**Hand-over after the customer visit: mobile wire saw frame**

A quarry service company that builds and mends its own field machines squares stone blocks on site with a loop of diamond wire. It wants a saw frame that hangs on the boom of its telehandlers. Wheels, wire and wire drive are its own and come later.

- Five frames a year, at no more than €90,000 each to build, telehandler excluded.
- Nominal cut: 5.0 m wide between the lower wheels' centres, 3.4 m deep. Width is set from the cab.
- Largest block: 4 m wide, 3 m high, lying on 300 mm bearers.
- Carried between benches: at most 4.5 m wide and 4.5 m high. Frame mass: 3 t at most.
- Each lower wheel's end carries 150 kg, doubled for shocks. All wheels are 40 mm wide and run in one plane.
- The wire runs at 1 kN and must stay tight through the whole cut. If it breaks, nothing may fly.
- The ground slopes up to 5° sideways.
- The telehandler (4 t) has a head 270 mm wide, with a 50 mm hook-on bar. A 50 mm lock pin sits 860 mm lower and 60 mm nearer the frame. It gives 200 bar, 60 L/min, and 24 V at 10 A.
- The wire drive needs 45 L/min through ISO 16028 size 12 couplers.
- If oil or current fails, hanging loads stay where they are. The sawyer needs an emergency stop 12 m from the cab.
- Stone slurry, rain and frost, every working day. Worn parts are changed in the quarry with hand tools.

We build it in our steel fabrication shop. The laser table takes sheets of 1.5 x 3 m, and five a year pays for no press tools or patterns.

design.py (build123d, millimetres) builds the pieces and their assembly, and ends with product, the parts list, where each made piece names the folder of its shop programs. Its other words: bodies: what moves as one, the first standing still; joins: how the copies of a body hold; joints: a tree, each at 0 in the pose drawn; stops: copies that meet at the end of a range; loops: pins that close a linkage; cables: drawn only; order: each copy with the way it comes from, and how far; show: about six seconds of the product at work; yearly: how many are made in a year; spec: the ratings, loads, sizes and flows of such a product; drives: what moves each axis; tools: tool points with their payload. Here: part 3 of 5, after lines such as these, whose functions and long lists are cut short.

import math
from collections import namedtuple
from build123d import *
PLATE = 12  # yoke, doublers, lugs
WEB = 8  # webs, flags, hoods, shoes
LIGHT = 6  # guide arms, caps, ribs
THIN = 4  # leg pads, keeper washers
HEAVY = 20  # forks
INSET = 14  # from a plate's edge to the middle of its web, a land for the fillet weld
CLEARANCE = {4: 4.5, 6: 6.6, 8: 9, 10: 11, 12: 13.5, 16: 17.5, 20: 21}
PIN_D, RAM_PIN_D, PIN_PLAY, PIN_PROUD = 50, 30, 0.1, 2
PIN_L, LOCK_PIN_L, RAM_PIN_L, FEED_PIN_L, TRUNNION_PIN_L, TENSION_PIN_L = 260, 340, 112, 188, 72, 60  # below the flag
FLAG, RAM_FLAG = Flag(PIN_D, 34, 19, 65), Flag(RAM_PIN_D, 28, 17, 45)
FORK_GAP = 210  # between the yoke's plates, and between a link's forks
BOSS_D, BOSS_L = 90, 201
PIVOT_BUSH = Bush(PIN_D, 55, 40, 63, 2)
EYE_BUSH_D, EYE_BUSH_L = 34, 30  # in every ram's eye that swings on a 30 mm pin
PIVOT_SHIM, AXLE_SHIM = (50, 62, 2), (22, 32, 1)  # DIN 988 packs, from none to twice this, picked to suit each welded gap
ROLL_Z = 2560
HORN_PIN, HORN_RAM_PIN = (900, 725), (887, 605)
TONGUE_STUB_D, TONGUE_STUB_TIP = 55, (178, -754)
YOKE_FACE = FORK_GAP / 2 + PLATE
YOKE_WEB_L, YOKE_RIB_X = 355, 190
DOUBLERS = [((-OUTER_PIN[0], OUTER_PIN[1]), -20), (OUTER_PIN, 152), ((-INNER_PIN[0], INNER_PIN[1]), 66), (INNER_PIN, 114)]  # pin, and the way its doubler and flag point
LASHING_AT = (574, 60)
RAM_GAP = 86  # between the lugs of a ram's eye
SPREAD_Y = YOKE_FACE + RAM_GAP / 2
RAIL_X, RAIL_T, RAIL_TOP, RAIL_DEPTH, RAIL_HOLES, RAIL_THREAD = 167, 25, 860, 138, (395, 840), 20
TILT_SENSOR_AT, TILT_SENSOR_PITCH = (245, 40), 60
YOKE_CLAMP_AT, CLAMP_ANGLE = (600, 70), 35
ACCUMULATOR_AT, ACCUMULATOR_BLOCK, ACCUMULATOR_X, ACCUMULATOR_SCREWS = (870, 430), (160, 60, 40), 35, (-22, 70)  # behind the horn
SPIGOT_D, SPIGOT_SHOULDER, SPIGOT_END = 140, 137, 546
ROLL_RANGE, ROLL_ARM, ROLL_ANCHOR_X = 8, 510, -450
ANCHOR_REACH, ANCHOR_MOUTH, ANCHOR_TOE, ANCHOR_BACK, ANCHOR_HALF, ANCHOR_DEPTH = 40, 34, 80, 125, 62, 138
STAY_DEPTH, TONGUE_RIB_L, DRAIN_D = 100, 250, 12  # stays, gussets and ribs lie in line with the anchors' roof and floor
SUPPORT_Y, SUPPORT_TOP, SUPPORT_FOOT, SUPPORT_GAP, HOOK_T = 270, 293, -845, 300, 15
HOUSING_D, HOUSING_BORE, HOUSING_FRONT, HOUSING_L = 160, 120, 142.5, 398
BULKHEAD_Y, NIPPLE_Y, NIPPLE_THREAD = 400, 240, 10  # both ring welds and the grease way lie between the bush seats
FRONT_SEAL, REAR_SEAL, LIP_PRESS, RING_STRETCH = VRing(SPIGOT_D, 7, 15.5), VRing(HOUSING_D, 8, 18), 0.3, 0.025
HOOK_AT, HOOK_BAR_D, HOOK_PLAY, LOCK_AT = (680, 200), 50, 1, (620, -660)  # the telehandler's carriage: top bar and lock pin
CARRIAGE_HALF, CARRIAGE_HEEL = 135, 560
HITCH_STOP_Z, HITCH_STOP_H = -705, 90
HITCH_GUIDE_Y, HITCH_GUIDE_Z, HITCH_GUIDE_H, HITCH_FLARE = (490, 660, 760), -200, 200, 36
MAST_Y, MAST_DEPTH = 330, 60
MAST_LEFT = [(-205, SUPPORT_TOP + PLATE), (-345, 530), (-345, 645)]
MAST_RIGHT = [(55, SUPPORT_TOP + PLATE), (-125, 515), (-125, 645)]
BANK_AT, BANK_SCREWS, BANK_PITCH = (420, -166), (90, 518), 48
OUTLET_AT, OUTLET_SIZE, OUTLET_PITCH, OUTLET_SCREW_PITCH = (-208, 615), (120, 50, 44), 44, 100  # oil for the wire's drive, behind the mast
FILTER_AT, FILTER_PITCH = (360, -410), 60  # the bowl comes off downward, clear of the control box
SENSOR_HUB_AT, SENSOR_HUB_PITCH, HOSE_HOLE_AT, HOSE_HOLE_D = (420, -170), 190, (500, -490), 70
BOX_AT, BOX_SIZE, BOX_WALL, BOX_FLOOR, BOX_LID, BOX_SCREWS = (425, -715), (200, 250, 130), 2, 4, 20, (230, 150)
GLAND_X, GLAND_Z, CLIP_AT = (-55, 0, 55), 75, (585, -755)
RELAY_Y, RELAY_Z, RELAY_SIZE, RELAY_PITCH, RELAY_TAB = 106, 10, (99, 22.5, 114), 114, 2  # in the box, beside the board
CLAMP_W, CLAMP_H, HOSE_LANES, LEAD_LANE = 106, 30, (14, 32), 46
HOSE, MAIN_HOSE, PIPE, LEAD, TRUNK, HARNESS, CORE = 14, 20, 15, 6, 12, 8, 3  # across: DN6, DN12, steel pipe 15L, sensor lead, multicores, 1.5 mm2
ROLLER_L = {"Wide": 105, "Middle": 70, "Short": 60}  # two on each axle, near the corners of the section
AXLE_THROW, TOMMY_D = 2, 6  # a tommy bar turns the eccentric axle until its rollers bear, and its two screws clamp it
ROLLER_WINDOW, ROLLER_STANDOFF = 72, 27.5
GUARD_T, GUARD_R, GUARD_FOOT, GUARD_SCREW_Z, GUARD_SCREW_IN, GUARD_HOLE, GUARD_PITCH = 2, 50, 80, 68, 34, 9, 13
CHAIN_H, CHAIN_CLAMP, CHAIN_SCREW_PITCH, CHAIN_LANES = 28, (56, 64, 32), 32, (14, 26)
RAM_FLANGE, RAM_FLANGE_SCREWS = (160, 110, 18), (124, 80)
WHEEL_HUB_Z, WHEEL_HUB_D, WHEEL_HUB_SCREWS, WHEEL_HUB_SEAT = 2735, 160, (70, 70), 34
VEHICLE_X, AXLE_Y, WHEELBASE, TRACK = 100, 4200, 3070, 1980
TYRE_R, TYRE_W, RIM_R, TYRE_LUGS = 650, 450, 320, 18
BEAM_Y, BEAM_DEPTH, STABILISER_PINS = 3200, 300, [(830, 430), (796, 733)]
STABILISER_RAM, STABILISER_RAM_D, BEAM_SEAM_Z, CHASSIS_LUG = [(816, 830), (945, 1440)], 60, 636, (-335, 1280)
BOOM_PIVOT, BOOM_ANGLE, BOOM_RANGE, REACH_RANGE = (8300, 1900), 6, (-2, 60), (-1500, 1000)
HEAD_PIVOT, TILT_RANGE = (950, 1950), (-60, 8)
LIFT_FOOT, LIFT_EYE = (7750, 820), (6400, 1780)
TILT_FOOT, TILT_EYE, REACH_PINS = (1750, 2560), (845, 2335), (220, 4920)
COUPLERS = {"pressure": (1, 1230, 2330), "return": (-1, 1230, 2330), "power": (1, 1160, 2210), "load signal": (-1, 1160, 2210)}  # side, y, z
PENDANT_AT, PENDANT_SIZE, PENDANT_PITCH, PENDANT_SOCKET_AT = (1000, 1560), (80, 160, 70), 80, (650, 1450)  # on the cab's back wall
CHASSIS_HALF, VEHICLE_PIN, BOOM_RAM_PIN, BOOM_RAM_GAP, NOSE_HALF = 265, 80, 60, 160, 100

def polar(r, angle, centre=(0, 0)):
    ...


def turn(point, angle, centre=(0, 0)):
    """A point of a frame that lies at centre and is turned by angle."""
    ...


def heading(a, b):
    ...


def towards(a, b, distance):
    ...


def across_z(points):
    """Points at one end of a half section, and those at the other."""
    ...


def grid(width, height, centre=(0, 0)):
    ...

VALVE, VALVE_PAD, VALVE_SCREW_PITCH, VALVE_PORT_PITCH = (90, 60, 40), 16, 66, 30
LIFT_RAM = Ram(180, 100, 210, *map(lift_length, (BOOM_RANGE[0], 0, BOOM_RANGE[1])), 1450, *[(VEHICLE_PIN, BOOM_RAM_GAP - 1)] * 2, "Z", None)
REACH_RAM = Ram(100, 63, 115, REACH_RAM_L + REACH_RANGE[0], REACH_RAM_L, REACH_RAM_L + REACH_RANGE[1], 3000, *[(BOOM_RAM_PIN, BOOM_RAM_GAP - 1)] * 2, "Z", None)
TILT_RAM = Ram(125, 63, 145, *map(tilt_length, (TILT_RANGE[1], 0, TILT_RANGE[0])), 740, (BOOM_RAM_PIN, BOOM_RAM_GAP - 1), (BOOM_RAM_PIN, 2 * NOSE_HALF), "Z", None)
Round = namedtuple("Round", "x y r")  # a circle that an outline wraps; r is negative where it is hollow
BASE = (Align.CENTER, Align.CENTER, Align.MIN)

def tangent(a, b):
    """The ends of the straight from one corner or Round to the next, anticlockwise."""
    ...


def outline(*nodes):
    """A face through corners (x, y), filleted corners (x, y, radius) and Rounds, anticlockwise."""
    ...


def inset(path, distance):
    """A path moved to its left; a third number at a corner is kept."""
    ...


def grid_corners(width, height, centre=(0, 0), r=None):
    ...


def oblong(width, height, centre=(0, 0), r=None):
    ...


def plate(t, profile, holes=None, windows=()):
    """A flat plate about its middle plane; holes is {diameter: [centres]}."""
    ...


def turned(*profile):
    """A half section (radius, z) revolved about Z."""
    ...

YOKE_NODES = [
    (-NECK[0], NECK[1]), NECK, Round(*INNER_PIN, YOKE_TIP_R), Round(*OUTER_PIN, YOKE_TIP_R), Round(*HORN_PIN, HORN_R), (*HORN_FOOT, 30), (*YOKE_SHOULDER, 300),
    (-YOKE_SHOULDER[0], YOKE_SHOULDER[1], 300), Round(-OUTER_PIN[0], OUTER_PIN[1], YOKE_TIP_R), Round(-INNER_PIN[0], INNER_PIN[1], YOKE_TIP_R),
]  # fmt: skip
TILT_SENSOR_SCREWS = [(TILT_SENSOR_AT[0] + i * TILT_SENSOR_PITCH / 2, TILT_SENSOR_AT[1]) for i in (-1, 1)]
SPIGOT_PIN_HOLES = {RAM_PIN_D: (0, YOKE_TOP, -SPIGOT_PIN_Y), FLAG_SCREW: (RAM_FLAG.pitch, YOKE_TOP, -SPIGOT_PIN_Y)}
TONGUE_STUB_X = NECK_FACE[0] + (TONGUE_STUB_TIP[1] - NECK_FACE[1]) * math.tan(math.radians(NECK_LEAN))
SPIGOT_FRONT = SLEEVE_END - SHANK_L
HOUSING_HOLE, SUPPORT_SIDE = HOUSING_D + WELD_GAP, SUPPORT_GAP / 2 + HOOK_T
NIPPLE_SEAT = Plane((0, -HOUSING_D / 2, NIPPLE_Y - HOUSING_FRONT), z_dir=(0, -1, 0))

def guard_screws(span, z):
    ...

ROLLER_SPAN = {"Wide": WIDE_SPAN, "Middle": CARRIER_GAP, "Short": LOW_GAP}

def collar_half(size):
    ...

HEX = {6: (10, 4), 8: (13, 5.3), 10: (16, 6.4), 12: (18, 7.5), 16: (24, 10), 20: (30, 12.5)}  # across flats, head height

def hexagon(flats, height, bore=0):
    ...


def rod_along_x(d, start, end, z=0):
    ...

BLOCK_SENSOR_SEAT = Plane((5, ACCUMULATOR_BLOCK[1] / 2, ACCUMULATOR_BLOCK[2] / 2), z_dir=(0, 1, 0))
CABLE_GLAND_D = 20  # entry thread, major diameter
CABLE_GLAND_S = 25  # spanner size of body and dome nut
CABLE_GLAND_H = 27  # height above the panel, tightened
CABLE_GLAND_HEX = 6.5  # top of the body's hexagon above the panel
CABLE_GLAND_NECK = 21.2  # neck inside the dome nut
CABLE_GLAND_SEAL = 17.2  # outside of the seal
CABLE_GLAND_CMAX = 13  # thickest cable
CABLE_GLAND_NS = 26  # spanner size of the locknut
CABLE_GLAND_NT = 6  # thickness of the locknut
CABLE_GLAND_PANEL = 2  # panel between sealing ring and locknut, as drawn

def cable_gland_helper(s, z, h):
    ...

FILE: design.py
def make_cable_gland_dome_nut():
    low, mouth = CABLE_GLAND_HEX + 1, CABLE_GLAND_CMAX / 2 + 0.7
    with BuildPart() as nut:
        add(cable_gland_helper(CABLE_GLAND_S, low, 0.64 * CABLE_GLAND_H - low))
        with BuildSketch(Plane.XZ):  # the rounded dome
            with BuildLine():
                Polyline((0, low), (0.48 * CABLE_GLAND_S, low), (0.48 * CABLE_GLAND_S, 0.7 * CABLE_GLAND_H))
                RadiusArc((0.48 * CABLE_GLAND_S, 0.7 * CABLE_GLAND_H), (mouth + 0.5, CABLE_GLAND_H), -0.42 * CABLE_GLAND_S)
                Polyline((mouth + 0.5, CABLE_GLAND_H), (0, CABLE_GLAND_H), (0, low))
            make_face()
        revolve(axis=Axis.Z)
        with BuildSketch(Plane.XZ):  # thread, then the cone that squeezes the seal
            Polygon((0, low - 1), (CABLE_GLAND_NECK / 2 + 0.05, low - 1), (CABLE_GLAND_NECK / 2 + 0.05, 0.67 * CABLE_GLAND_H), (CABLE_GLAND_SEAL / 2, 0.7 * CABLE_GLAND_H + 0.1), (mouth, 0.93 * CABLE_GLAND_H), (mouth, CABLE_GLAND_H + 1), (0, CABLE_GLAND_H + 1), align=None)
        revolve(axis=Axis.Z, mode=Mode.SUBTRACT)
    return nut.part


def make_cable_gland_locknut():
    with BuildPart() as nut:
        add(cable_gland_helper(CABLE_GLAND_NS, CABLE_GLAND_PANEL, CABLE_GLAND_NT), rotation=(180, 0, 0))
        Cylinder(CABLE_GLAND_D / 2 + 0.05, 4 * CABLE_GLAND_H, mode=Mode.SUBTRACT)
    return nut.part


GREASE_NIPPLE_D = 6  # thread, major diameter
GREASE_NIPPLE_DEEP = 5.5  # length of the thread
GREASE_NIPPLE_AF = 7  # hexagon, across flats
GREASE_NIPPLE_BODY = 3  # height of the hexagon
GREASE_NIPPLE_ANGLE = 0  # the head's lean from the thread's axis
GREASE_NIPPLE_Z = 3  # height at which the head's axis leaves the thread's
GREASE_NIPPLE_OUT = 0  # along the head's axis to its foot
GREASE_NIPPLE_HEAD = 6.5  # diameter of the head's bead, which the coupler grips


def make_grease_nipple_nipple():
    lean = math.radians(GREASE_NIPPLE_ANGLE)
    along = (math.sin(lean), 0, math.cos(lean))
    with BuildPart() as nipple:
        Cylinder(GREASE_NIPPLE_D / 2, GREASE_NIPPLE_DEEP, align=(Align.CENTER, Align.CENTER, Align.MAX))
        chamfer(nipple.edges().group_by(Axis.Z)[0], 0.6)
        with BuildSketch():
            RegularPolygon(GREASE_NIPPLE_AF / 2, 6, major_radius=False, rotation=30)  # a flat faces +x
        extrude(amount=GREASE_NIPPLE_BODY)
        with BuildSketch(Plane(origin=(0, 0, GREASE_NIPPLE_Z), x_dir=(along[2], 0, -along[0]), z_dir=(0, -1, 0))):  # half the head
            f = GREASE_NIPPLE_OUT
            Polygon((0, 0), (3, 0), (3, f), (2.45, f + 1.4), (2.45, f + 2.8), (GREASE_NIPPLE_HEAD / 2, f + 3.8), (GREASE_NIPPLE_HEAD / 2, f + 4.9), (1.6, f + 7.5), (0, f + 7.5), align=None)
        revolve(axis=Axis((0, 0, GREASE_NIPPLE_Z), along))
        with Locations(Plane(origin=(0, 0, GREASE_NIPPLE_Z), x_dir=(along[2], 0, -along[0]), z_dir=along).offset(GREASE_NIPPLE_OUT + 7.5)):
            Cylinder(1, 1, mode=Mode.SUBTRACT)
            with Locations((0, 0, -0.9)):
                Sphere(0.9)  # the ball that closes it
        with Locations((0, 0, -GREASE_NIPPLE_DEEP)):
            Cylinder(1.25, GREASE_NIPPLE_DEEP + GREASE_NIPPLE_Z, align=(Align.CENTER, Align.CENTER, Align.MIN), mode=Mode.SUBTRACT)
    return nipple.part


EMERGENCY_STOP_D = 22  # threaded body in the hole
EMERGENCY_STOP_COLLAR = 29.5  # collar diameter
EMERGENCY_STOP_COLLAR_H = 11  # collar height
EMERGENCY_STOP_HEAD = 40  # mushroom head diameter
EMERGENCY_STOP_HEAD_H = 19  # head height
EMERGENCY_STOP_RISE = 39  # head's top above the panel, without a key
EMERGENCY_STOP_TRAVEL = 5  # travel to the latch
EMERGENCY_STOP_KEY_D = 0  # lock barrel in the head, 0 for twist release
EMERGENCY_STOP_PANEL = 2  # panel thickness that it is drawn for
EMERGENCY_STOP_MAX_PANEL = 5  # thickest panel
EMERGENCY_STOP_NUT = 29  # fixing ring diameter
EMERGENCY_STOP_NUT_H = 6  # fixing ring height
EMERGENCY_STOP_DEEP = 47  # depth behind the panel's front, without solder tabs
EMERGENCY_STOP_BLOCK_W = 10  # width of one contact block
EMERGENCY_STOP_BLOCK_L = 38  # length of the contact blocks
EMERGENCY_STOP_BLOCKS = 2  # contact blocks side by side
EMERGENCY_STOP_SCREW = 5.5  # head of a terminal screw, turned from behind (0: solder tabs)
EMERGENCY_STOP_TERM_W = 0  # solder tab's width (0: screw terminals)
EMERGENCY_STOP_TERM_T = 0  # solder tab's thickness
EMERGENCY_STOP_TERM_L = 0  # solder tab's length


def make_emergency_stop_body():
    with BuildPart() as body:
        Cylinder(EMERGENCY_STOP_COLLAR / 2, EMERGENCY_STOP_COLLAR_H, align=(Align.CENTER, Align.CENTER, Align.MIN))
        fillet(body.edges().group_by(Axis.Z)[-1], 1.2)
        Cylinder(EMERGENCY_STOP_D / 2, EMERGENCY_STOP_MAX_PANEL + EMERGENCY_STOP_NUT_H + 2, rotation=(180, 0, 0), align=(Align.CENTER, Align.CENTER, Align.MIN))
        with Locations((0, 0, EMERGENCY_STOP_COLLAR_H)):
            Cylinder(0.41 * EMERGENCY_STOP_D + 0.15, 2 * EMERGENCY_STOP_TRAVEL + 2, mode=Mode.SUBTRACT)  # the head's stem slides here
    return body.part

def make_emergency_stop_head():
    with BuildPart() as head:
        with Locations((0, 0, EMERGENCY_STOP_RISE - EMERGENCY_STOP_HEAD_H / 2)):
            Cylinder(EMERGENCY_STOP_HEAD / 2, EMERGENCY_STOP_HEAD_H)
        fillet(head.edges().group_by(Axis.Z)[-1], 0.5 * EMERGENCY_STOP_HEAD_H)
        fillet(head.edges().group_by(Axis.Z)[0], 1.5)
        with Locations((0, 0, EMERGENCY_STOP_COLLAR_H - 0.8)):
            Cylinder(0.41 * EMERGENCY_STOP_D, EMERGENCY_STOP_RISE - EMERGENCY_STOP_COLLAR_H - 2, align=(Align.CENTER, Align.CENTER, Align.MIN))
        if EMERGENCY_STOP_KEY_D:
            with Locations((0, 0, EMERGENCY_STOP_RISE - 1)):
                Cylinder(EMERGENCY_STOP_KEY_D / 2, 5, align=(Align.CENTER, Align.CENTER, Align.MIN))
            with Locations((0, 0, EMERGENCY_STOP_RISE + 4)):
                Box(2, 0.55 * EMERGENCY_STOP_KEY_D, 6, mode=Mode.SUBTRACT)  # keyway
        else:
            with BuildSketch(Plane.XY.offset(EMERGENCY_STOP_RISE)):  # arrows that show the way to turn
                for a in (0, 120, 240):
                    SlotArc(CenterArc((0, 0), 0.19 * EMERGENCY_STOP_HEAD, a, 60), 0.035 * EMERGENCY_STOP_HEAD)
                    with Locations(Location((0.19 * EMERGENCY_STOP_HEAD * math.cos(math.radians(a)), 0.19 * EMERGENCY_STOP_HEAD * math.sin(math.radians(a)), 0), (0, 0, a + 30))):
                        RegularPolygon(0.07 * EMERGENCY_STOP_HEAD, 3)
            extrude(amount=-0.7, mode=Mode.SUBTRACT)
    return head.part


def make_emergency_stop_nut():
    with BuildPart() as nut:
        with Locations((0, 0, -EMERGENCY_STOP_PANEL - EMERGENCY_STOP_NUT_H / 2)):
            Cylinder(EMERGENCY_STOP_NUT / 2, EMERGENCY_STOP_NUT_H)
            with PolarLocations(EMERGENCY_STOP_NUT / 2, 12):
                Cylinder(0.05 * EMERGENCY_STOP_NUT, EMERGENCY_STOP_NUT_H, mode=Mode.SUBTRACT)
            Cylinder(EMERGENCY_STOP_D / 2, EMERGENCY_STOP_NUT_H, mode=Mode.SUBTRACT)
    return nut.part


def make_emergency_stop_contacts():
    top = -EMERGENCY_STOP_MAX_PANEL - EMERGENCY_STOP_NUT_H - 2
    with BuildPart() as contacts:
        with Locations((0, 0, top - 3)):
            Box(EMERGENCY_STOP_COLLAR, EMERGENCY_STOP_COLLAR, 6)  # coupling on the body's end
        fillet(contacts.edges().filter_by(Axis.Z), 2)
        with Locations((0, 0, (top - 6 - EMERGENCY_STOP_DEEP) / 2)):
            with GridLocations(EMERGENCY_STOP_BLOCK_W, 0, EMERGENCY_STOP_BLOCKS, 1):
                Box(EMERGENCY_STOP_BLOCK_W - 0.3, EMERGENCY_STOP_BLOCK_L, EMERGENCY_STOP_DEEP + top - 6)
        if EMERGENCY_STOP_SCREW:
            with GridLocations(EMERGENCY_STOP_BLOCK_W, EMERGENCY_STOP_BLOCK_L, EMERGENCY_STOP_BLOCKS, 2):
                with Locations((0, 0, 8 - EMERGENCY_STOP_DEEP)):
                    Box(4.5, 12, 4.5, mode=Mode.SUBTRACT)  # the wire goes in at the block's end
            with GridLocations(EMERGENCY_STOP_BLOCK_W, EMERGENCY_STOP_BLOCK_L - 10, EMERGENCY_STOP_BLOCKS, 2):
                with Locations((0, 0, -EMERGENCY_STOP_DEEP)):
                    Cylinder(EMERGENCY_STOP_SCREW / 2 + 0.5, 6, mode=Mode.SUBTRACT)
                with Locations((0, 0, 2.2 - EMERGENCY_STOP_DEEP)):
                    Cylinder(EMERGENCY_STOP_SCREW / 2, 2.4)  # terminal screw, sunk
                with Locations((0, 0, 1 - EMERGENCY_STOP_DEEP)):
                    Box(EMERGENCY_STOP_SCREW, 1, 1.6, mode=Mode.SUBTRACT)
        else:
            with Locations((0, 0, -EMERGENCY_STOP_DEEP - EMERGENCY_STOP_TERM_L / 2)):
                with GridLocations(EMERGENCY_STOP_BLOCK_W, EMERGENCY_STOP_BLOCK_L - 1.6 * EMERGENCY_STOP_TERM_W, EMERGENCY_STOP_BLOCKS, 2):
                    Box(EMERGENCY_STOP_TERM_W, EMERGENCY_STOP_TERM_T, EMERGENCY_STOP_TERM_L)
    return contacts.part


PENDANT_STOP, PENDANT_MAGNET = Pos(0, PENDANT_PITCH / 2, PENDANT_SIZE[2]), (40, 5)
PENDANT_GLAND = (0, -PENDANT_SIZE[1] / 2 - 25, PENDANT_SIZE[2] / 2)


def make_pendant():
    with BuildPart() as part:
        Box(*PENDANT_SIZE, align=BASE)
        fillet(part.edges().filter_by(Axis.Z), 10)
        with Locations(PENDANT_STOP):
            add(make_emergency_stop_body())
        with Locations((0, -PENDANT_PITCH / 2, PENDANT_SIZE[2])):
            Cylinder(EMERGENCY_STOP_COLLAR / 2, EMERGENCY_STOP_COLLAR_H, align=BASE)  # the reset button
        with Locations(Plane(PENDANT_GLAND, z_dir=(0, 1, 0))):
            Cylinder(10, 30, align=BASE)
        Cylinder(PENDANT_MAGNET[0] / 2 + 0.1, PENDANT_MAGNET[1], align=BASE, mode=Mode.SUBTRACT)
    return part.part


def make_pendant_magnet():
    with BuildPart() as part:
        Cylinder(PENDANT_MAGNET[0] / 2, PENDANT_MAGNET[1], align=BASE)
        chamfer(part.edges().filter_by(GeomType.CIRCLE), 0.15)
    return part.part


P_CLIP_D = 12  # diameter of the cable, pipe or hose that it holds
P_CLIP_W = 15  # width of the steel band
P_CLIP_T = 1  # thickness of the band
P_CLIP_LINER = 1.8  # thickness of the rubber under the band
P_CLIP_BEND = 1.5  # inner radius of the upper leg's bend
P_CLIP_HOLE = 6.4  # screw hole
P_CLIP_HX = 15.0  # from the bundle's axis to the screw
P_CLIP_END = 22.5  # from the bundle's axis to the legs' end
P_CLIP_RUN = 6.25  # straight rubber on the lower leg
P_CLIP_ARC = 288  # how far the rubber goes round the loop
P_CLIP_WIDE = 17.4  # width over the rubber


def make_p_clip_band():
    r, b = P_CLIP_D / 2 + P_CLIP_LINER + P_CLIP_T / 2, P_CLIP_BEND + P_CLIP_T / 2  # to the middle of the band: the loop, the upper leg's bend
    zl, zu = r + P_CLIP_T / 2, 1.5 * P_CLIP_T + 0.2
    fall = math.asin((zl - zu - b) / (r + b))
    xb = (r + b) * math.cos(fall)
    deg = math.degrees(fall)
    with BuildPart() as band:
        with BuildLine(Plane.XZ) as path:
            Line((P_CLIP_END, P_CLIP_T / 2), (0, P_CLIP_T / 2))
            CenterArc((0, zl), r, -90, -270 - deg)
            CenterArc((xb, zu + b), b, 180 - deg, 90 + deg)
            Line((xb, zu), (P_CLIP_END, zu))
        with BuildSketch(Plane(origin=(P_CLIP_END, 0, P_CLIP_T / 2), x_dir=(0, 1, 0), z_dir=(-1, 0, 0))):
            Rectangle(P_CLIP_W, P_CLIP_T)
        sweep(path=path.line)
        with Locations((P_CLIP_HX, 0)):
            Cylinder(P_CLIP_HOLE / 2, 10, mode=Mode.SUBTRACT)
        fillet(band.edges().filter_by(Axis.Z).group_by(Axis.X)[-1], 0.4 * P_CLIP_W)  # the legs' rounded ends
    return band.part


def make_p_clip_liner():
    r = P_CLIP_D / 2 + P_CLIP_LINER  # the band's inside
    zl = r + P_CLIP_T
    with BuildPart() as liner:
        with BuildSketch(Plane.YZ) as channel:  # a channel that grips the band's edges
            with Locations((0, (P_CLIP_T + P_CLIP_LINER - 0.8) / 2)):
                Rectangle(P_CLIP_WIDE, P_CLIP_T + P_CLIP_LINER + 0.8)
            with Locations((0, P_CLIP_T / 2)):
                Rectangle(P_CLIP_W + 0.1, P_CLIP_T + 0.1, mode=Mode.SUBTRACT)
            with Locations((0, -0.5)):
                Rectangle(P_CLIP_W - 4, 1.2, mode=Mode.SUBTRACT)
        extrude(amount=P_CLIP_RUN)
        revolve(channel.sketch, axis=Axis((0, 0, zl), (0, 1, 0)), revolution_arc=P_CLIP_ARC)
        split(bisect_by=Plane.XY)  # the screw presses the lips flat on the face below
    return liner.part


def make_tilt_sensor():
    with BuildPart() as part:
        Box(TILT_SENSOR_PITCH + 16, 44, 6, align=BASE)
        Box(42, 44, 28, align=BASE)
        with Locations(Plane((0, -22, 16), z_dir=(0, -1, 0))):
            Cylinder(6, 14, align=BASE)
        with GridLocations(TILT_SENSOR_PITCH, 0, 2, 1):
            Cylinder(CLEARANCE[6] / 2, 6, align=BASE, mode=Mode.SUBTRACT)
    return part.part


def make_hose_clamp():
    with BuildPart() as part:
        Box(30, CLAMP_W, CLAMP_H, align=BASE)
        Cylinder(CLEARANCE[8] / 2, CLAMP_H, align=BASE, mode=Mode.SUBTRACT)
        for y, d in zip((*HOSE_LANES, LEAD_LANE), (HOSE, HOSE, LEAD)):
            with Locations((0, -y, CLAMP_H / 2), (0, y, CLAMP_H / 2)):
                Cylinder(d / 2, 30, rotation=(0, 90, 0), mode=Mode.SUBTRACT)
    return part.part


def make_chain_clamp():
    length, _, height = CHAIN_CLAMP
    with BuildPart() as part:
        Box(*CHAIN_CLAMP, align=BASE)
        with GridLocations(CHAIN_SCREW_PITCH, 0, 2, 1):
            Cylinder(CLEARANCE[8] / 2, height, align=BASE, mode=Mode.SUBTRACT)
        for y, d in zip(CHAIN_LANES, (HOSE, LEAD)):
            with Locations((0, -y, height / 2), (0, y, height / 2)):
                Cylinder(d / 2, length, rotation=(0, 90, 0), mode=Mode.SUBTRACT)
    return part.part


def make_lashing_ring():
    with BuildPart() as part:
        add(turned((0, 0), (76, 0), (76, 12, 4), (62, 12, 4), (60, 6), (0, 6)))
        with Locations((0, 0, 19)):
            Torus(36, 9)
        with Locations((36, 0, 6)):
            Box(34, 36, 28, align=BASE)
    return part.part


def make_wheel_hub():
    r = WHEEL_HUB_D / 2
    with BuildPart() as part:
        add(turned((0, 0), (r, 0), (r, WHEEL_HUB_SEAT, 5), (58, WHEEL_HUB_SEAT), (58, 48, 4), (20, 48), (20, 42), (15, 42), (15, 62, 2), (0, 62)))
        with BuildSketch():
            add(oblong(WHEEL_HUB_D - 10, r, (0, -r / 2), 10))
        extrude(amount=PLATE)
        with Locations(*grid(*WHEEL_HUB_SCREWS)):
            Cylinder(5, 20, align=BASE, mode=Mode.SUBTRACT)
    return part.part


# ---------------------------------------------------------------- the telehandler, bought whole: its outside only


def prism(plane, start, end, *nodes):
    with BuildPart() as part:
        with BuildSketch(plane.offset(start)):
            add(outline(*nodes))
        extrude(amount=end - start)
    return part.part


def cross_pin(d, half, at):
    return Pos(0, *at) * rod_along_x(d, -half, half)


def studs(plane, points, grip, d=20):
    """Studs with their nuts, which stand on the plane and hold a wall as thick as grip."""
    with BuildPart() as part:
        with Locations(plane):
            with Locations(*points):
                Cylinder(d / 2, 2 * grip + d)
                with Locations((0, 0, grip)):
                    add(hexagon(1.5 * d, 0.8 * d))
    return part.part


def cross_tube(d, gap, half, at):
    return [Pos(0, *at) * rod_along_x(d, side * gap / 2, side * half) for side in (-1, 1)]


def on_boom(along, up):
    return turn((along, -up), 180 - BOOM_ANGLE, BOOM_PIVOT)


def boom_box(start, end, half_height, half_width):
    return prism(Plane.YZ, -half_width, half_width, on_boom(start, -half_height), on_boom(start, half_height), on_boom(end, half_height), on_boom(end, -half_height))


AXLE_YS = (AXLE_Y, AXLE_Y + WHEELBASE)
BEAM_TOP, BEAM_BACK = 825, BEAM_Y + BEAM_DEPTH


def side_studs(side):
    return studs(Plane((side * CHASSIS_HALF, 5750, 850), (0, 1, 0), (side, 0, 0)), grid(1200, 300), 40, 24)


def lamp_studs():
    return studs(Plane.XY.offset(BEAM_TOP), [(420, 0), (505, 0)], 12, 12)


def keeper_pin():
    return turned((0, -BEAM_DEPTH - 66), (32, -BEAM_DEPTH - 66), (32, -BEAM_DEPTH - 60), (25, -BEAM_DEPTH - 60), (25, 0), (0, 0))


def lug_pin():
    return turned((0, -46), (22, -46), (22, -40), (16, -40), (16, 0), (0, 0))


def bonnet_studs():
    return studs(Plane.XY.offset(BAY_TOP), grid(500, 900, (-700, 5900)), 10, 12)


def make_chassis():
    side = [(BEAM_BACK, 450), (8650, 450), (8650, 1500, 300), Round(*BOOM_PIVOT, 180), (7600, 1250, 600), (BEAM_BACK, 1130, 80)]
    lug = [(552, 615, 30), (700, 470, 20), (750, 495, 20), Round(*STABILISER_PINS[0], 68), Round(*STABILISER_PINS[1], 68), (725, 760, 15), (690, 790, 15)]
    with BuildPart() as part:
        for x in (-CHASSIS_HALF, CHASSIS_HALF - 40):
            add(prism(Plane.YZ, x, x + 40, *side))
        add(prism(Plane.YZ, -CHASSIS_HALF, CHASSIS_HALF, (BEAM_BACK, 450), (8650, 450), (8650, 500), (BEAM_BACK, 500)))
        add(prism(Plane.YZ, VEHICLE_X - 700, VEHICLE_X + 700, (8650, 560), (9000, 700, 120), (9000, 1250, 150), (8650, 1250)))  # counterweight
        add(prism(Plane.YZ, VEHICLE_X - 725, VEHICLE_X + 725, (BEAM_Y, 490, 20), (BEAM_BACK, 490), (BEAM_BACK, BEAM_TOP), (BEAM_Y, BEAM_TOP, 40)))
        add(prism(Plane.YZ, -CHASSIS_HALF, CHASSIS_HALF, (BEAM_Y + 60, BEAM_TOP), (BEAM_BACK + 10, BEAM_TOP), (BEAM_BACK + 10, 960), (BEAM_Y + 60, 960, 15)))
        add(prism(Plane.XZ, -BEAM_BACK - 60, -BEAM_BACK - 20, (-CHASSIS_HALF, 950), (-CHASSIS_HALF, 1380, 20), Round(*CHASSIS_LUG, 70)))
        with Locations(Location((CHASSIS_LUG[0], BEAM_BACK + 20, CHASSIS_LUG[1]), (90, 0, 0))):
            add(lug_pin(), mode=Mode.SUBTRACT)
        add(prism(Plane.XZ, -BEAM_Y - 4, -BEAM_Y, *grid_corners(1040, 8, (VEHICLE_X, BEAM_SEAM_Z))), mode=Mode.SUBTRACT)  # the seam between the beam's halves
        for x in (-CHASSIS_HALF - 30, CHASSIS_HALF):
            add(prism(Plane.YZ, x, x + 30, (BEAM_Y - 15, 670, 6), (BEAM_BACK, 670), (BEAM_BACK, 910), (BEAM_Y - 15, 910, 30)))  # straps over the beam
        for y in (BEAM_Y - 30, BEAM_BACK):
            ear = prism(Plane.XZ, -y - 30, -y, *lug)
            with Locations((VEHICLE_X, 0, 0)):
                add([ear, ear.mirror(Plane.YZ)])
        for x in (-110, 80):
            add(prism(Plane.YZ, x, x + 30, (LIFT_FOOT[0] - 250, 480), (LIFT_FOOT[0] + 250, 480), Round(*LIFT_FOOT, 90)))
        add([cross_pin(VEHICLE_PIN, CHASSIS_HALF, BOOM_PIVOT), cross_pin(VEHICLE_PIN, 110, LIFT_FOOT)])
        add([cross_pin(240, CHASSIS_HALF, (y, TYRE_R)) for y in AXLE_YS], mode=Mode.SUBTRACT)
        for side in (-1, 1):
            add(side_studs(side))
            with Locations(Location((VEHICLE_X, BEAM_Y + BEAM_DEPTH / 2, 0), (0, 0, 90 - 90 * side))):
                add(lamp_studs())
            with Locations(*[Location((VEHICLE_X + side * x, BEAM_Y - 30, z), (90, 0, 0)) for x, z in STABILISER_PINS]):
                add(keeper_pin(), mode=Mode.SUBTRACT)
    return part.part


def wheel_studs(z, way):
    return studs(Plane((0, 0, z), (1, 0, 0), (0, 0, way)), [polar(150, 45 * k) for k in range(8)], 40)


def make_vehicle_axle():
    end = TRACK / 2 - 20
    with BuildPart() as part:
        add(turned((0, -end), *across_z([(175, end), (175, end - 200), (120, end - 280)]), (0, end)))
        add([wheel_studs(side * end, side) for side in (-1, 1)])
        with Locations((0, 0, -VEHICLE_X)):
            Box(300, 300, 2 * (CHASSIS_HALF - 40))  # the differential
    return part.part


def make_rim():
    half = TYRE_W / 2 - 30
    bead = [(RIM_R + 20, half + 8), (RIM_R + 20, half), (RIM_R, half)]
    with BuildPart() as part:
        add(turned((0, -20), (RIM_R - 25, -20), (RIM_R - 25, -half - 8), *across_z(bead), (RIM_R - 25, half + 8), (RIM_R - 60, 20), (120, 20), (120, 130, 30), (0, 130)))
        add(wheel_studs(-20, 1), mode=Mode.SUBTRACT)
    return part.part


def make_tyre():
    half, root = TYRE_W / 2, TYRE_R - 40
    with BuildPart() as part:
        add(turned(*across_z([(RIM_R, half - 30), (RIM_R + 22, half - 30), (RIM_R + 140, half, 200), (root, half - 8, 50)])))
        for side in (-1, 1):
            with PolarLocations(0, TYRE_LUGS, 90 * (1 + side) / TYRE_LUGS):
                with Locations(Location((root - 5, -60, side * half / 2), (side * 35, 0, 0))):
                    Box(110, 55, 250)
        add(turned(*across_z([(RIM_R, half + 1), (TYRE_R, half + 1, 45)])), mode=Mode.INTERSECT)
    return part.part


def make_stabiliser():
    arm = [Round(*STABILISER_PINS[0], 55), (1010, 720, 200), (1135, 1250, 100), (1130, 1470, 30), (1000, 1480, 30), (965, 1230, 100), (850, 1080, 40), (770, 760, 40)]
    foot, head = STABILISER_RAM
    with BuildPart() as part:
        add(plate(BEAM_DEPTH, outline(*arm), {50: STABILISER_PINS}))
        with Locations(*[(0, 0, side * (BEAM_DEPTH / 2 - 20)) for side in (-1, 1)]):  # its ram and the guard of the ram's valve
            with Locations(Location((*foot, 0), (0, 0, heading(foot, head)))):
                add(rod_along_x(STABILISER_RAM_D, 0, math.dist(foot, head)))
            with Locations((head[0] + 25, head[1])):
                Cylinder(45, STABILISER_RAM_D + 10)
            add(plate(WEB, outline((800, 840), (880, 1150), (790, 1160, 10), (710, 875, 10))))
            with Locations((780, 1030)):
                Cylinder(14, 3 * WEB)
    return part.part


def keeper_plate(large, small, pitch, shaft):
    """A pin with its flag, and the head of the flag's screw."""
    with BuildPart() as part:
        add(plate(PLATE, outline(Round(0, 0, large), Round(pitch, 0, small))))
        with Locations((0, 0, -PLATE / 2)):
            add(shaft)
        with Locations((pitch, 0, PLATE / 2)):
            add(hexagon(*HEX[20]))
    return part.part


def make_stabiliser_keeper():
    return keeper_plate(34, 20, 85, keeper_pin())


def make_lug_keeper():
    return keeper_plate(26, 19, 60, lug_pin())


LAMP_AT, LAMP_SIZE = (815, 1345), (260, 170, 120)


def make_headlamp():
    with BuildPart() as part:
        add(plate(LAMP_SIZE[2], oblong(*LAMP_SIZE[:2], LAMP_AT, 55)))
        add(plate(36, outline((400, BEAM_TOP), (525, BEAM_TOP), (525, BEAM_TOP + 12), (484, BEAM_TOP + 12), (760, 1290), (716, 1290), (440, BEAM_TOP + 12), (400, BEAM_TOP + 12))))
        add(lamp_studs().rotate(Axis.X, -90), mode=Mode.SUBTRACT)
    return part.part


def make_headlamp_lens():
    return plate(10, oblong(LAMP_SIZE[0] - 40, LAMP_SIZE[1] - 40, r=45))


CAB_BACK = 6560
CAB_SIDE = [(4950, 560), (CAB_BACK, 560), (CAB_BACK, 2450), (5450, 2450), (4950, 1650)]
CAB_X = (CHASSIS_HALF, VEHICLE_X + 1150)


def cab_body(wall):
    side = inset([CAB_SIDE[-1], *CAB_SIDE, CAB_SIDE[0]], wall)[1:-1]
    return prism(Plane.YZ, CAB_X[0] + wall, CAB_X[1] - wall, *[(*at, r - wall) for at, r in zip(side, (120, 120, 200, 500, 500))])


def make_cab():
    with BuildPart() as part:
        add(cab_body(0))
        add(cab_body(40), mode=Mode.SUBTRACT)
        add(prism(Plane.YZ, CAB_X[0], CAB_X[1], (5060, 1640, 50), (6460, 1640, 50), (6460, 2360, 90), (5510, 2360, 300)), mode=Mode.SUBTRACT)
        add(prism(Plane.XZ, -6600, -4900, *[(*at, 60) for at in ((CAB_X[0] + 70, 1690), (CAB_X[1] - 70, 1690), (CAB_X[1] - 70, 2340), (CAB_X[0] + 70, 2340))]), mode=Mode.SUBTRACT)
        add(prism(Plane.YZ, 500, 1010, (5800, 590), (6400, 590), (6450, 2000, 50), (6320, 2000, 50), (6250, 1250, 60), (5800, 1280, 60)))  # seat
        add(prism(Plane.YZ, 700, 810, (5100, 590), (5300, 590), (5450, 1700), (5380, 1720)))  # steering column
        with Locations(Location((755, 5420, 1710), (-25, 0, 0))):
            Torus(170, 18)
            Box(340, 40, 24)
        with Locations(Plane((PENDANT_SOCKET_AT[0], CAB_BACK, PENDANT_SOCKET_AT[1]), z_dir=(0, 1, 0))):
            Cylinder(15, PENDANT_SIZE[2] / 2, align=BASE)  # the pendant's socket
        add(side_studs(1), mode=Mode.SUBTRACT)
    return part.part


def make_cab_glass():
    with BuildPart() as part:
        add(cab_body(40))
        add(cab_body(46), mode=Mode.SUBTRACT)
        with Locations((0, 0, 2000)):
            Box(20000, 20000, 770, mode=Mode.INTERSECT)
    return part.part


BAY_X, BAY_TOP = (VEHICLE_X - 1130, -CHASSIS_HALF), 1480


def make_engine_bay():
    with BuildPart() as part:
        add(prism(Plane.YZ, *BAY_X, (4950, 560, 150), (6560, 560, 150), (6560, BAY_TOP), (4950, BAY_TOP)))
        add(prism(Plane.XZ, -4950, -4920, (BAY_X[0] + 60, 1300), (BAY_X[0] + 90, 1300), (BAY_X[0] - 25, 2000), (BAY_X[0] - 55, 2000)))
        add(prism(Plane.XZ, -4950, -4890, *[(BAY_X[0] + x, z, 25) for x, z in ((-120, 1900), (30, 1900), (30, 2300), (-120, 2300))]))  # mirror
        add(prism(Plane.XZ, -4950, -4920, (BAY_X[1] - 10, 1425), (BAY_X[1] - 10, 1475), (-800, 1745), (-800, 1695)))  # handrail
        add(bonnet_studs())
        add(side_studs(-1), mode=Mode.SUBTRACT)
    return part.part


def make_bonnet():
    with BuildPart() as part:
        add(prism(Plane.YZ, *BAY_X, (4955, BAY_TOP), (6560, BAY_TOP), (6500, 1720, 150), (5250, 1680, 400)))
        add(prism(Plane.XZ, -6600, -4900, (BAY_X[0], BAY_TOP), (BAY_X[1], BAY_TOP), (BAY_X[1], 1760), (BAY_X[0] + 150, 1680, 250)), mode=Mode.INTERSECT)
        add(prism(Plane.YZ, BAY_X[0] + 120, BAY_X[1] - 10, (5250, BAY_TOP + 10), (6480, BAY_TOP + 10), (6450, 1640), (5400, 1640)), mode=Mode.SUBTRACT)
        add(bonnet_studs(), mode=Mode.SUBTRACT)
    return part.part


BOOM_SEAT, BOOM_MOUTH = 500, 4900
SLIDE_START = BOOM_SEAT - REACH_RANGE[0]


def make_boom():
    with BuildPart() as part:
        add([boom_box(-200, BOOM_MOUTH + 150, 210, 170), cross_pin(200, CHASSIS_HALF - 40.5, BOOM_PIVOT), cross_pin(VEHICLE_PIN, 110, LIFT_EYE)])
        for x in (-110, 80):
            add(prism(Plane.YZ, x, x + 30, Round(*LIFT_EYE, 85), on_boom(1550, -200), on_boom(2150, -200)))
        add([boom_box(BOOM_SEAT, BOOM_MOUTH, 195, 155), boom_box(BOOM_SEAT, BOOM_MOUTH + 200, 175, 135), cross_pin(VEHICLE_PIN + 0.1, CHASSIS_HALF, BOOM_PIVOT)], mode=Mode.SUBTRACT)
        add(boom_box(120, BOOM_SEAT, 150, BOOM_RAM_GAP / 2), mode=Mode.SUBTRACT)
        add(cross_pin(BOOM_RAM_PIN, 110, on_boom(REACH_PINS[0], 0)))
    return part.part


COUPLER_L = 70


def make_boom_slide():
    with BuildPart() as part:
        add([boom_box(SLIDE_START, 7150, 174.8, 134.8), boom_box(SLIDE_START, BOOM_MOUTH - REACH_RANGE[1], 194.8, 154.8)])
        add(prism(Plane.YZ, -NOSE_HALF, NOSE_HALF, Round(*HEAD_PIVOT, 110), (1700, 2450), (1700, 2700), (1120, 2800, 80)))
        add([boom_box(SLIDE_START, 7130, 160, 120), cross_pin(VEHICLE_PIN + 0.1, NOSE_HALF, HEAD_PIVOT)], mode=Mode.SUBTRACT)
        add(prism(Plane.YZ, -BOOM_RAM_GAP / 2, BOOM_RAM_GAP / 2, (750, 2010), (1800, 2380), (1800, 2680), (750, 2680)), mode=Mode.SUBTRACT)
        for pin_at in (TILT_FOOT, on_boom(REACH_PINS[1], 0)):
            add([*cross_tube(120, BOOM_RAM_GAP, 125, pin_at), cross_pin(BOOM_RAM_PIN, 125, pin_at)])
        for side, y, z in COUPLERS.values():
            with Locations(Plane((side * NOSE_HALF, y, z), z_dir=(side, 0, 0))):
                Cylinder(19, COUPLER_L, align=BASE)
    return part.part


def make_boom_head():
    half, lock, bar = CARRIAGE_HALF, (LOCK_AT[0], ROLL_Z + LOCK_AT[1]), (HOOK_AT[0], ROLL_Z + HOOK_AT[1])
    heel = [(CARRIAGE_HEEL, lock[1] + 30), (CARRIAGE_HEEL, lock[1] - HITCH_STOP_H, 20)]
    with BuildPart() as part:
        for x in (-half, NOSE_HALF + 0.5):
            add(prism(Plane.YZ, x, x + half - NOSE_HALF - 0.5, *heel, Round(*HEAD_PIVOT, 100), Round(*TILT_EYE, 80), Round(*bar, 45), (600, 2700), (600, 2020)))
        add(prism(Plane.YZ, -half, half, (600, 2030), (625, 2030), (625, 2690), (600, 2690)))
        add([cross_pin(HOOK_BAR_D, 200, bar), cross_pin(VEHICLE_PIN, half, HEAD_PIVOT), cross_pin(BOOM_RAM_PIN, half, TILT_EYE), cross_pin(90, half, lock)])
        add(cross_pin(PIN_D + 2 * HOOK_PLAY, half, lock), mode=Mode.SUBTRACT)
    return part.part

# ---------------------------------------------------------------- where each copy lies, and the order in which they go together
# Places are given as on a front elevation: x to the right, y up, z toward the viewer.

ELEVATION = Rot(90, 0, 0)
UPRIGHT, FLIP = Rot(-90, 0, 0), Rot(180, 0, 0)  # a piece's z points up; away from the viewer
REARWARD, FORWARD = Rot(0, 90, 0), Rot(0, -90, 0)  # its x points away from the viewer; toward the viewer
FRONT, BACK, UP, DOWN, OUT, IN = (0, 0, 1), (0, 0, -1), (0, 1, 0), (0, -1, 0), (1, 0, 0), (-1, 0, 0)
FACES = ((1, FRONT), (-1, BACK))
SIDES = {1: "right", -1: "left"}
TWINS = {"Outer strap a": "Outer strap b", "Outer strap b": "Outer strap a", "Inner strap a": "Inner strap b", "Inner strap b": "Inner strap a"}
PLACES, BODIES, JOINS = {}, {}, []


def at(point=(0, 0), depth=0, angle=0):
    return Pos(point[0], point[1], depth) * Rot(0, 0, angle)


def facing(side):
    return Location() if side > 0 else FLIP


def edgewise(a, b, depth=0):
    """A web that stands midway between two points."""
    return at(towards(a, b, math.dist(a, b) / 2), depth, heading(a, b)) * Rot(90, 0, 0)


class Bench:
    """Copies that go together in a frame of their own, step by step. Hand -1 mirrors all of it to the left side."""

    def __init__(self, name, body, frame, hand=1):
        self.name, self.body, self.frame, self.hand, self.steps = name, body, frame, hand, []

    def aside(self, name, frame=Location(), body=None):
        return Bench(f"{self.name}, {name}", body or self.body, self.frame * frame, self.hand)

    def point(self, *local):
        x, y, z = (self.frame * Pos(*local)).position
        return [round(v, 6) for v in (x * self.hand, y, z)]

    def way(self, local):
        x, y, z = (Location(self.frame.position).inverse() * self.frame * Pos(*local)).position
        return [round(v, 9) for v in (x * self.hand, y, z)]

    def copy(self, piece, place, even="z", body=None):
        """Lists one copy. even is the piece's own axis along which it is symmetric, so that it serves both sides."""
        plane = Plane(self.frame * place)
        if self.hand < 0:
            piece = TWINS.get(piece, piece)
            origin, x_dir, z_dir = [Vector(-v.X, v.Y, v.Z) for v in (plane.origin, plane.x_dir, plane.z_dir)]
            plane = Plane(origin, -x_dir if even == "x" else x_dir, -z_dir if even == "z" else z_dir)
        PLACES.setdefault(piece, []).append(plane.location)
        name = f"{piece}-{len(PLACES[piece])}"
        BODIES.setdefault(body or self.body, []).append(name)
        return name

    def step(self, names, way, travel):
        self.steps.append({"put": list(names), "from": self.way(way), "travel": travel} if self.steps else {"put": list(names)})

    def put(self, piece, place, way=FRONT, travel=300, even="z", weld=(), press=None, body=None):
        name = self.copy(piece, place, even, body)
        self.step([name], way, travel)
        JOINS.extend([name, other, "weld"] for other in ([weld] if isinstance(weld, str) else weld))  # MAG
        JOINS.extend([[name, press, "press"]] if press else [])
        return name

    def insert(self, piece, *places, travel=100, **joins):
        """Round pieces, which come along their own axis."""
        if joins:
            return [self.put(piece, place, Plane(place).z_dir, travel, "y", **joins) for place in places]
        names = [self.copy(piece, place, "y") for place in places]
        self.step(names, Plane(places[0]).z_dir, travel)
        return names

    def fit(self, other, way=FRONT, travel=300, path=None):
        self.steps.append({"group": other.name, "steps": other.steps})
        if path:
            self.steps.append({"put": ["@" + other.name], "path": [self.way(move) for move in path]})
        elif len(self.steps) == 1:
            self.steps.append({"put": ["@" + other.name]})
        else:
            self.step(["@" + other.name], way, travel)


def copies(piece, shape):
    return [place * shape for place in PLACES[piece]]


PIN_LENGTHS = {"Lock pin": LOCK_PIN_L, "Ram pin": RAM_PIN_L, "Feed pin": FEED_PIN_L, "Trunnion pin": TRUNNION_PIN_L, "Tension pin": TENSION_PIN_L}


def flagged_pin(bench, piece, place, body=None):
    """The pin with its welded flag goes in along z; a screw at the flag's tip keeps it from turning and from coming out."""
    flag_piece, size = ("Pivot flag", FLAG) if piece in ("Pivot pin", "Lock pin") else ("Ram flag", RAM_FLAG)
    unit = bench.aside(f"{piece.lower()} {len(PLACES.get(piece, [])) + 1}", place, body)
    shaft = unit.put(piece, at(), even="y")
    unit.put(flag_piece, at(depth=WEB / 2), travel=30, weld=shaft)
    bench.fit(unit, Plane(place).z_dir, PIN_LENGTHS.get(piece, PIN_L) + 30)
    bench.step([unit.copy("Flag screw", at((size.pitch, 0), WEB), "y")], Plane(place).z_dir, 35)
    return shaft


def keeper(bench, place):
    """A washer and a screw behind the end of a pin."""
    bench.insert("Keeper washer", place * at(depth=-THIN / 2) * FLIP)
    bench.insert("Flag screw", place * at(depth=-THIN) * FLIP, travel=35)


def bushes(bench, piece, housing, half, place=Location()):
    for side, _ in FACES:
        bench.insert(piece, place * at(depth=side * half) * facing(side), press=housing)


def pivot_bushes(bench, boss, place=Location()):
    """A bush at each end of a boss, and a pack of shims on its flange."""
    bushes(bench, "Pivot bush", boss, BOSS_L / 2, place)
    for side, _ in FACES:
        bench.insert("Pivot shim", place * at(depth=side * (BOSS_L / 2 + PIVOT_BUSH.lip + PIVOT_SHIM[2] / 2)) * facing(side))


def valve_seat(ram):
    return at((ram.valve, 0), ram.tube / 2 + VALVE_PAD) if ram.base_eye else at((-RAM_FLANGE[2], 0)) * FORWARD * Rot(0, 0, 90)


RAMS = {}
RAM_VALVES = {"Spread": "Holding valve", "Roll": "Roll valve", "Feed": "Rod side valve", "Tube": "Rod side valve", "Tension": "Flow valve"}


def eye_bushes(unit, ram, x, width, housing, body, each_side=1):
    """A wide eye is bushed from both ends, a narrow one in its middle."""
    eye = at((x, 0)) * (UPRIGHT if ram.pin_axis == "Y" else Location())
    ends = [facing(side) * at(depth=width / 2 - (k + 0.5) * EYE_BUSH_L) for side, _ in FACES for k in reversed(range(each_side))]
    unit.insert("Eye bush", *[eye * seat for seat in (ends if width > 2 * EYE_BUSH_L else [at()])], press=housing, body=body)


def ram_unit(bench, piece, ram, place, body, rod_body):
    """A bought ram with its eyes bushed and its valve block screwed on."""
    unit = bench.aside(f"{piece.lower()} ram", place, body)
    parts = [unit.copy(f"{piece} barrel", at(), "y"), unit.copy(f"{piece} rod", at((ram.posed - ram.closed, 0)), "y", rod_body)]
    unit.step(parts, FRONT, 0)
    if ram.base_eye:
        eye_bushes(unit, ram, 0, ram.base_eye[1], parts[0], body, 2 if ram.back else 1)
        eye_bushes(unit, ram, ram.posed, ram.rod_eye[1], parts[1], rod_body)
    unit.insert(RAM_VALVES[piece], valve_seat(ram))
    unit.insert("Valve screw", *[valve_seat(ram) * at((i * VALVE_SCREW_PITCH / 2, 0), VALVE[2]) for i in (-1, 1)])
    RAMS[piece, bench.hand] = unit, parts
    return unit


def roller_set(bench, size, place, way, wall):
    """Two rollers on an eccentric axle, which is shimmed and screwed between two walls."""
    span = ROLLER_SPAN[size]
    unit = bench.aside(f"{size.lower()} rollers {len(PLACES.get(size + ' axle', [])) + 1}", place * at((0, AXLE_THROW)))
    unit.put(f"{size} axle", at(), even="x")
    for side, _ in FACES:
        unit.insert(f"{size} roller", at(depth=side * (collar_half(size) + ROLLER_L[size] / 2)) * facing(side), travel=ROLLER_L[size] + 20)
    bench.fit(unit, way, 200)
    bench.step([bench.copy("Axle shim", place * at(depth=side * (span - AXLE_SHIM[2]) / 2)) for side, _ in FACES], way, 200)
    for side, _ in FACES:
        bench.insert("Axle screw", place * at(depth=side * (span / 2 + wall)) * facing(side), travel=65)


def face_rollers(bench, size, z, face):
    """The front and the rear rollers at one height, under their guards."""
    for side, way in FACES:
        roller_set(bench, size, at((0, z), side * (face + ROLLER_STANDOFF)) * REARWARD, way, PLATE)
        bench.put("Wide guard" if size == "Wide" else "Narrow guard", at((0, z), side * face) * (FORWARD if side > 0 else REARWARD), way, 120)
        bench.insert("Guard screw", *[at(hole, side * (face + GUARD_T)) * facing(side) for hole in guard_screws(ROLLER_SPAN[size], z)], travel=240)


def ram_anchor(bench, place, base, wall_y):
    """Two lugs for an eye of the roll ram, boxed in by an angle and a floor. The eye comes in from below, before the floor's edge."""
    wall = bench.put("Anchor wall", Pos(0, 0, -wall_y) * place, DOWN, weld=base)
    lugs = [bench.put("Anchor lug", Pos(0, 0, side * (RAM_GAP + PLATE) / 2 - ROLL_RAM_Y) * place, DOWN, weld=wall) for side, _ in FACES]
    bench.put("Anchor floor", Pos(0, 0, -wall_y) * place * at((0, -ANCHOR_HALF)) * Rot(90, 0, 0), DOWN, weld=[base, wall, *lugs])


ROLL_RAM_Y = (YOKE_FACE + SUPPORT_Y) / 2
ROLL_FRAME = Pos(0, 0, ROLL_Z) * ELEVATION
BANK_PLACE = at((-SUPPORT_SIDE, BANK_AT[1]), -BANK_AT[0]) * FORWARD
BOX_PLACE = at((SUPPORT_SIDE, BOX_AT[1]), -BOX_AT[0]) * REARWARD
FILTER_PLACE = at(FILTER_AT, -SUPPORT_Y - PLATE) * Rot(0, 180, 0)
SENSOR_HUB_PLACE = at((SUPPORT_SIDE, SENSOR_HUB_AT[1]), -SENSOR_HUB_AT[0]) * REARWARD
YOKE_CLAMP = at(YOKE_CLAMP_AT, -YOKE_FACE, CLAMP_ANGLE) * FLIP
CLIP_PLACE = at((SUPPORT_SIDE, CLIP_AT[1]), P_CLIP_HX - CLIP_AT[0]) * REARWARD
STOP_PLACE = BOX_PLACE * at(depth=BOX_SIZE[2])
TILT_SENSOR_PLACE = at(TILT_SENSOR_AT, -YOKE_FACE) * Rot(0, 180, 0)

ACCUMULATOR_PLACE = at(ACCUMULATOR_AT, -YOKE_FACE) * FLIP
OUTLET_PLACE = at(OUTLET_AT, -MAST_Y - MAST_DEPTH - LIGHT) * FLIP
RELAY_PLACE = BOX_PLACE * at((0, RELAY_Y), RELAY_Z)
PENDANT_PLACE = at(PENDANT_AT, -CAB_BACK) * Rot(0, 180, 0)


def build_telehandler(bench):
    world = ELEVATION.inverse()
    parts = [bench.copy(piece, world) for piece in ("Chassis", "Cab", "Cab glass", "Engine bay", "Bonnet")]
    parts += [bench.copy(piece, world, body=body) for piece, body in (("Boom", "boom"), ("Boom slide", "boom slide"), ("Boom head", "head"))]
    for piece, ram, foot, eye in (("Lift", LIFT_RAM, LIFT_FOOT, LIFT_EYE), ("Reach", REACH_RAM, *[on_boom(along, 0) for along in REACH_PINS]), ("Tilt", TILT_RAM, TILT_FOOT, TILT_EYE)):
        unit = bench.aside(piece, REARWARD * at(foot, 0, heading(foot, eye)), f"{piece.lower()} barrel")
        RAMS[piece, 1] = unit, [unit.copy(f"{piece} barrel", at()), unit.copy(f"{piece} rod", at((ram.posed - ram.closed, 0)), body=f"{piece.lower()} rod")]
        parts += RAMS[piece, 1][1]
    JOINS.append(["Cab glass-1", "Cab-1", "glue"])
    for y in AXLE_YS:
        parts.append(bench.copy("Vehicle axle", at((VEHICLE_X, TYRE_R), -y) * REARWARD))
        for side, outward in ((1, REARWARD), (-1, FORWARD)):
            hub = at((VEHICLE_X + side * TRACK / 2, TYRE_R), -y)
            parts += [bench.copy("Rim", hub * outward), bench.copy("Tyre", hub * REARWARD * at(angle=-90))]
            JOINS.append([*parts[-2:], "press"])  # air pressure holds the beads on their seats
    for side in SIDES:
        beam = at((VEHICLE_X, 0), -BEAM_Y - BEAM_DEPTH / 2) * Rot(0, 90 - 90 * side, 0)
        parts += [bench.copy("Stabiliser", beam), bench.copy("Headlamp", beam)]
        parts.append(bench.copy("Headlamp lens", at((VEHICLE_X + side * LAMP_AT[0], LAMP_AT[1]), 5 + LAMP_SIZE[2] / 2 - BEAM_Y - BEAM_DEPTH / 2)))
        JOINS.append([*parts[-2:], "glue"])
        parts += [bench.copy("Stabiliser keeper", at((VEHICLE_X + side * x, z), 30 + PLATE / 2 - BEAM_Y, way)) for (x, z), way in zip(STABILISER_PINS, (90, -90))]
    parts.append(bench.copy("Lug keeper", at(CHASSIS_LUG, PLATE / 2 - BEAM_BACK - 20, -90)))
    bench.step(parts, FRONT, 0)
    pendant = bench.aside("pendant", PENDANT_PLACE)
    case = pendant.copy("Pendant", at())
    pendant.step([case, pendant.copy("Pendant head", PENDANT_STOP, body="pendant button")], FRONT, 0)
    magnet = pendant.put("Pendant magnet", at(), BACK, 20)
    bench.fit(pendant, BACK)
    JOINS.extend([[magnet, case, "glue"], [magnet, "Cab-1", "magnet"]])  # parked; the sawyer takes it to where he stands


def build_support():
    bench = Bench("saw head", "head", ROLL_FRAME)
    face = bench.put("Support face", at(depth=-SUPPORT_Y - PLATE / 2))
    housing = bench.put("Roll housing", at(depth=-HOUSING_FRONT) * FLIP, travel=500, weld=face)
    hooks = [bench.put("Hook plate", at((side * (SUPPORT_GAP + HOOK_T) / 2, 0)) * REARWARD, BACK, weld=face) for side in SIDES]
    for z in (-ROLL_ARM - ANCHOR_HALF, -ROLL_ARM + ANCHOR_HALF):
        level = at((0, z), -SUPPORT_Y - PLATE) * UPRIGHT
        bench.put("Support stay", level * at((0, STAY_DEPTH / 2)), BACK, 500, weld=[face, *hooks])
        bench.put("Anchor gusset", level, BACK, weld=[face, hooks[1]])
    bench.put("Support bulkhead", at((0, -100), -BULKHEAD_Y), BACK, 400, weld=[housing, *hooks])
    bench.put("Support tie", at((0, SUPPORT_FOOT + 20), -SUPPORT_Y - PLATE - 100) * UPRIGHT, DOWN, weld=hooks)
    bench.put("Hitch stop", at((0, HITCH_STOP_Z), HEAVY / 2 - CARRIAGE_HEEL), BACK, weld=hooks)
    for side, hook in zip(SIDES, hooks):
        bench.put("Hitch guide", at((0, HITCH_GUIDE_Z), 0, 90 - 90 * side) * UPRIGHT, BACK, 400, weld=hook)
    deck = bench.put("Support deck", at((0, SUPPORT_TOP + PLATE / 2), -SUPPORT_Y) * UPRIGHT, UP, weld=[face, *hooks])
    mast = bench.put("Mast plate", at(depth=-MAST_Y - MAST_DEPTH - LIGHT / 2), UP, weld=deck)
    flanges = [bench.put(piece, at(depth=-MAST_Y - MAST_DEPTH / 2), UP, 400, weld=mast) for piece in ("Mast left flange", "Mast right flange")]
    bench.put("Coupling plate", at(((MAST_LEFT[2][0] + MAST_RIGHT[2][0]) / 2, MAST_LEFT[2][1] - 33), LIGHT / 2 - MAST_Y), weld=flanges)
    ram_anchor(bench, at((ROLL_ANCHOR_X, -ROLL_ARM)) * Rot(0, 180, 0), face, SUPPORT_Y - ANCHOR_DEPTH / 2)
    bushes(bench, "Roll bush", housing, HOUSING_L / 2, at(depth=-HOUSING_FRONT - HOUSING_L / 2))
    bench.insert("Grease nipple", at(depth=-HOUSING_FRONT) * FLIP * NIPPLE_SEAT.location, travel=300)
    bench.insert("Rear roll seal", at(depth=REAR_SEAL.width - SPIGOT_END) * FLIP, travel=300, press=housing)
    return bench


def build_yoke():
    bench = Bench("yoke", "yoke", ROLL_FRAME)
    middle, skin = FORK_GAP / 2 + PLATE / 2, YOKE_FACE + PLATE / 2
    front = bench.put("Yoke front", at(depth=middle))
    tongue = bench.put("Yoke tongue", at(depth=middle), DOWN, weld=front)
    sleeve_copy = bench.put("Roll sleeve", at(depth=FORK_GAP / 2) * FLIP, BACK, weld=front)
    for side in SIDES:
        bench.put("Yoke rib", edgewise((side * YOKE_RIB_X, 122), (side * YOKE_RIB_X, 122 - YOKE_WEB_L)), BACK, weld=front)
    webs = [bench.put("Yoke top web", at(), BACK, weld=front)]
    horn_edge, wing_edge = [inset(list(tangent(*YOKE_NODES[k : k + 2])), INSET) for k in (3, 2)]
    webs.append(bench.put("Yoke web", edgewise(towards(*horn_edge, 85), towards(*horn_edge, 85 + YOKE_WEB_L)), BACK, weld=front))
    halves = {side: Rot(0, 90 - 90 * side, 0) for side in SIDES}
    webs += [bench.put("Yoke web", half * edgewise(towards(*wing_edge, 95), towards(*wing_edge, 95 + YOKE_WEB_L)), BACK, weld=front) for half in halves.values()]
    tongue_webs = [bench.put("Tongue rib", at((0, side * ANCHOR_HALF - ROLL_ARM)) * UPRIGHT, BACK, weld=tongue) for side in SIDES]
    tongue_webs.append(bench.put("Tongue web", at(), BACK, weld=tongue))
    rear = bench.put("Yoke rear", at(depth=-middle), BACK, 500, weld=[*webs, sleeve_copy])
    rear_tongue = bench.put("Yoke tongue", at(depth=-middle), BACK, weld=[rear, *tongue_webs])
    for side, half in halves.items():  # last, as the ribs are welded through the open sides
        neck = bench.put("Yoke neck web", half, (side, 0, 0), weld=[tongue, rear_tongue])
        bench.put("Tongue stub", half * at((TONGUE_STUB_X, TONGUE_STUB_TIP[1])) * REARWARD, (side, 0, 0), weld=neck)
    for (side, way), base in zip(FACES, (front, rear)):
        for pin_at, angle in DOUBLERS:
            bench.put("Pivot doubler", at(pin_at, side * skin, angle), way, weld=base)
        bench.put("Horn doubler", at(HORN_PIN, side * skin), way, weld=base)
    wall = bench.put("Bridge wall", at(depth=SPREAD_Y), weld=front)
    bench.put("Ram bridge", at(depth=skin + RAM_GAP), weld=wall)
    for side in SIDES:
        bench.put("Lashing ring", at((side * LASHING_AT[0], LASHING_AT[1]), YOKE_FACE, 90 + side * 45), weld=front)
        bench.put("Slide rail", at((side * RAIL_X, 0), -YOKE_FACE) * REARWARD, BACK, weld=rear)
    ram_anchor(bench, at((0, -ROLL_ARM)), rear_tongue, YOKE_FACE + ANCHOR_DEPTH / 2)
    spigot = bench.put("Roll spigot", at(depth=-SPIGOT_FRONT) * FLIP, BACK)
    flagged_pin(bench, "Long ram pin", Pos(SPIGOT_PIN_HOLES[RAM_PIN_D]) * UPRIGHT)
    bench.insert("Front roll seal", at(depth=FRONT_SEAL.width - HOUSING_FRONT) * FLIP, travel=500, press=spigot)
    block = bench.aside("accumulator block", ACCUMULATOR_PLACE)
    block.put("Accumulator block", at())
    block.insert("Pressure sensor", BLOCK_SENSOR_SEAT.location)
    bench.fit(block, BACK)
    bench.insert("Valve screw", *[ACCUMULATOR_PLACE * at((x, 0), ACCUMULATOR_BLOCK[2]) for x in ACCUMULATOR_SCREWS])
    bench.insert("Accumulator", ACCUMULATOR_PLACE * at((ACCUMULATOR_X, 0), ACCUMULATOR_BLOCK[2]))
    bench.insert("Tilt sensor", TILT_SENSOR_PLACE)
    bench.insert("Sensor screw", *[at(hole, -YOKE_FACE - 6) * FLIP for hole in TILT_SENSOR_SCREWS])
    for hand in SIDES:
        half = Bench(bench.name, bench.body, bench.frame, hand)
        half.steps = bench.steps
        hose_clamp(half, YOKE_CLAMP)
    return bench
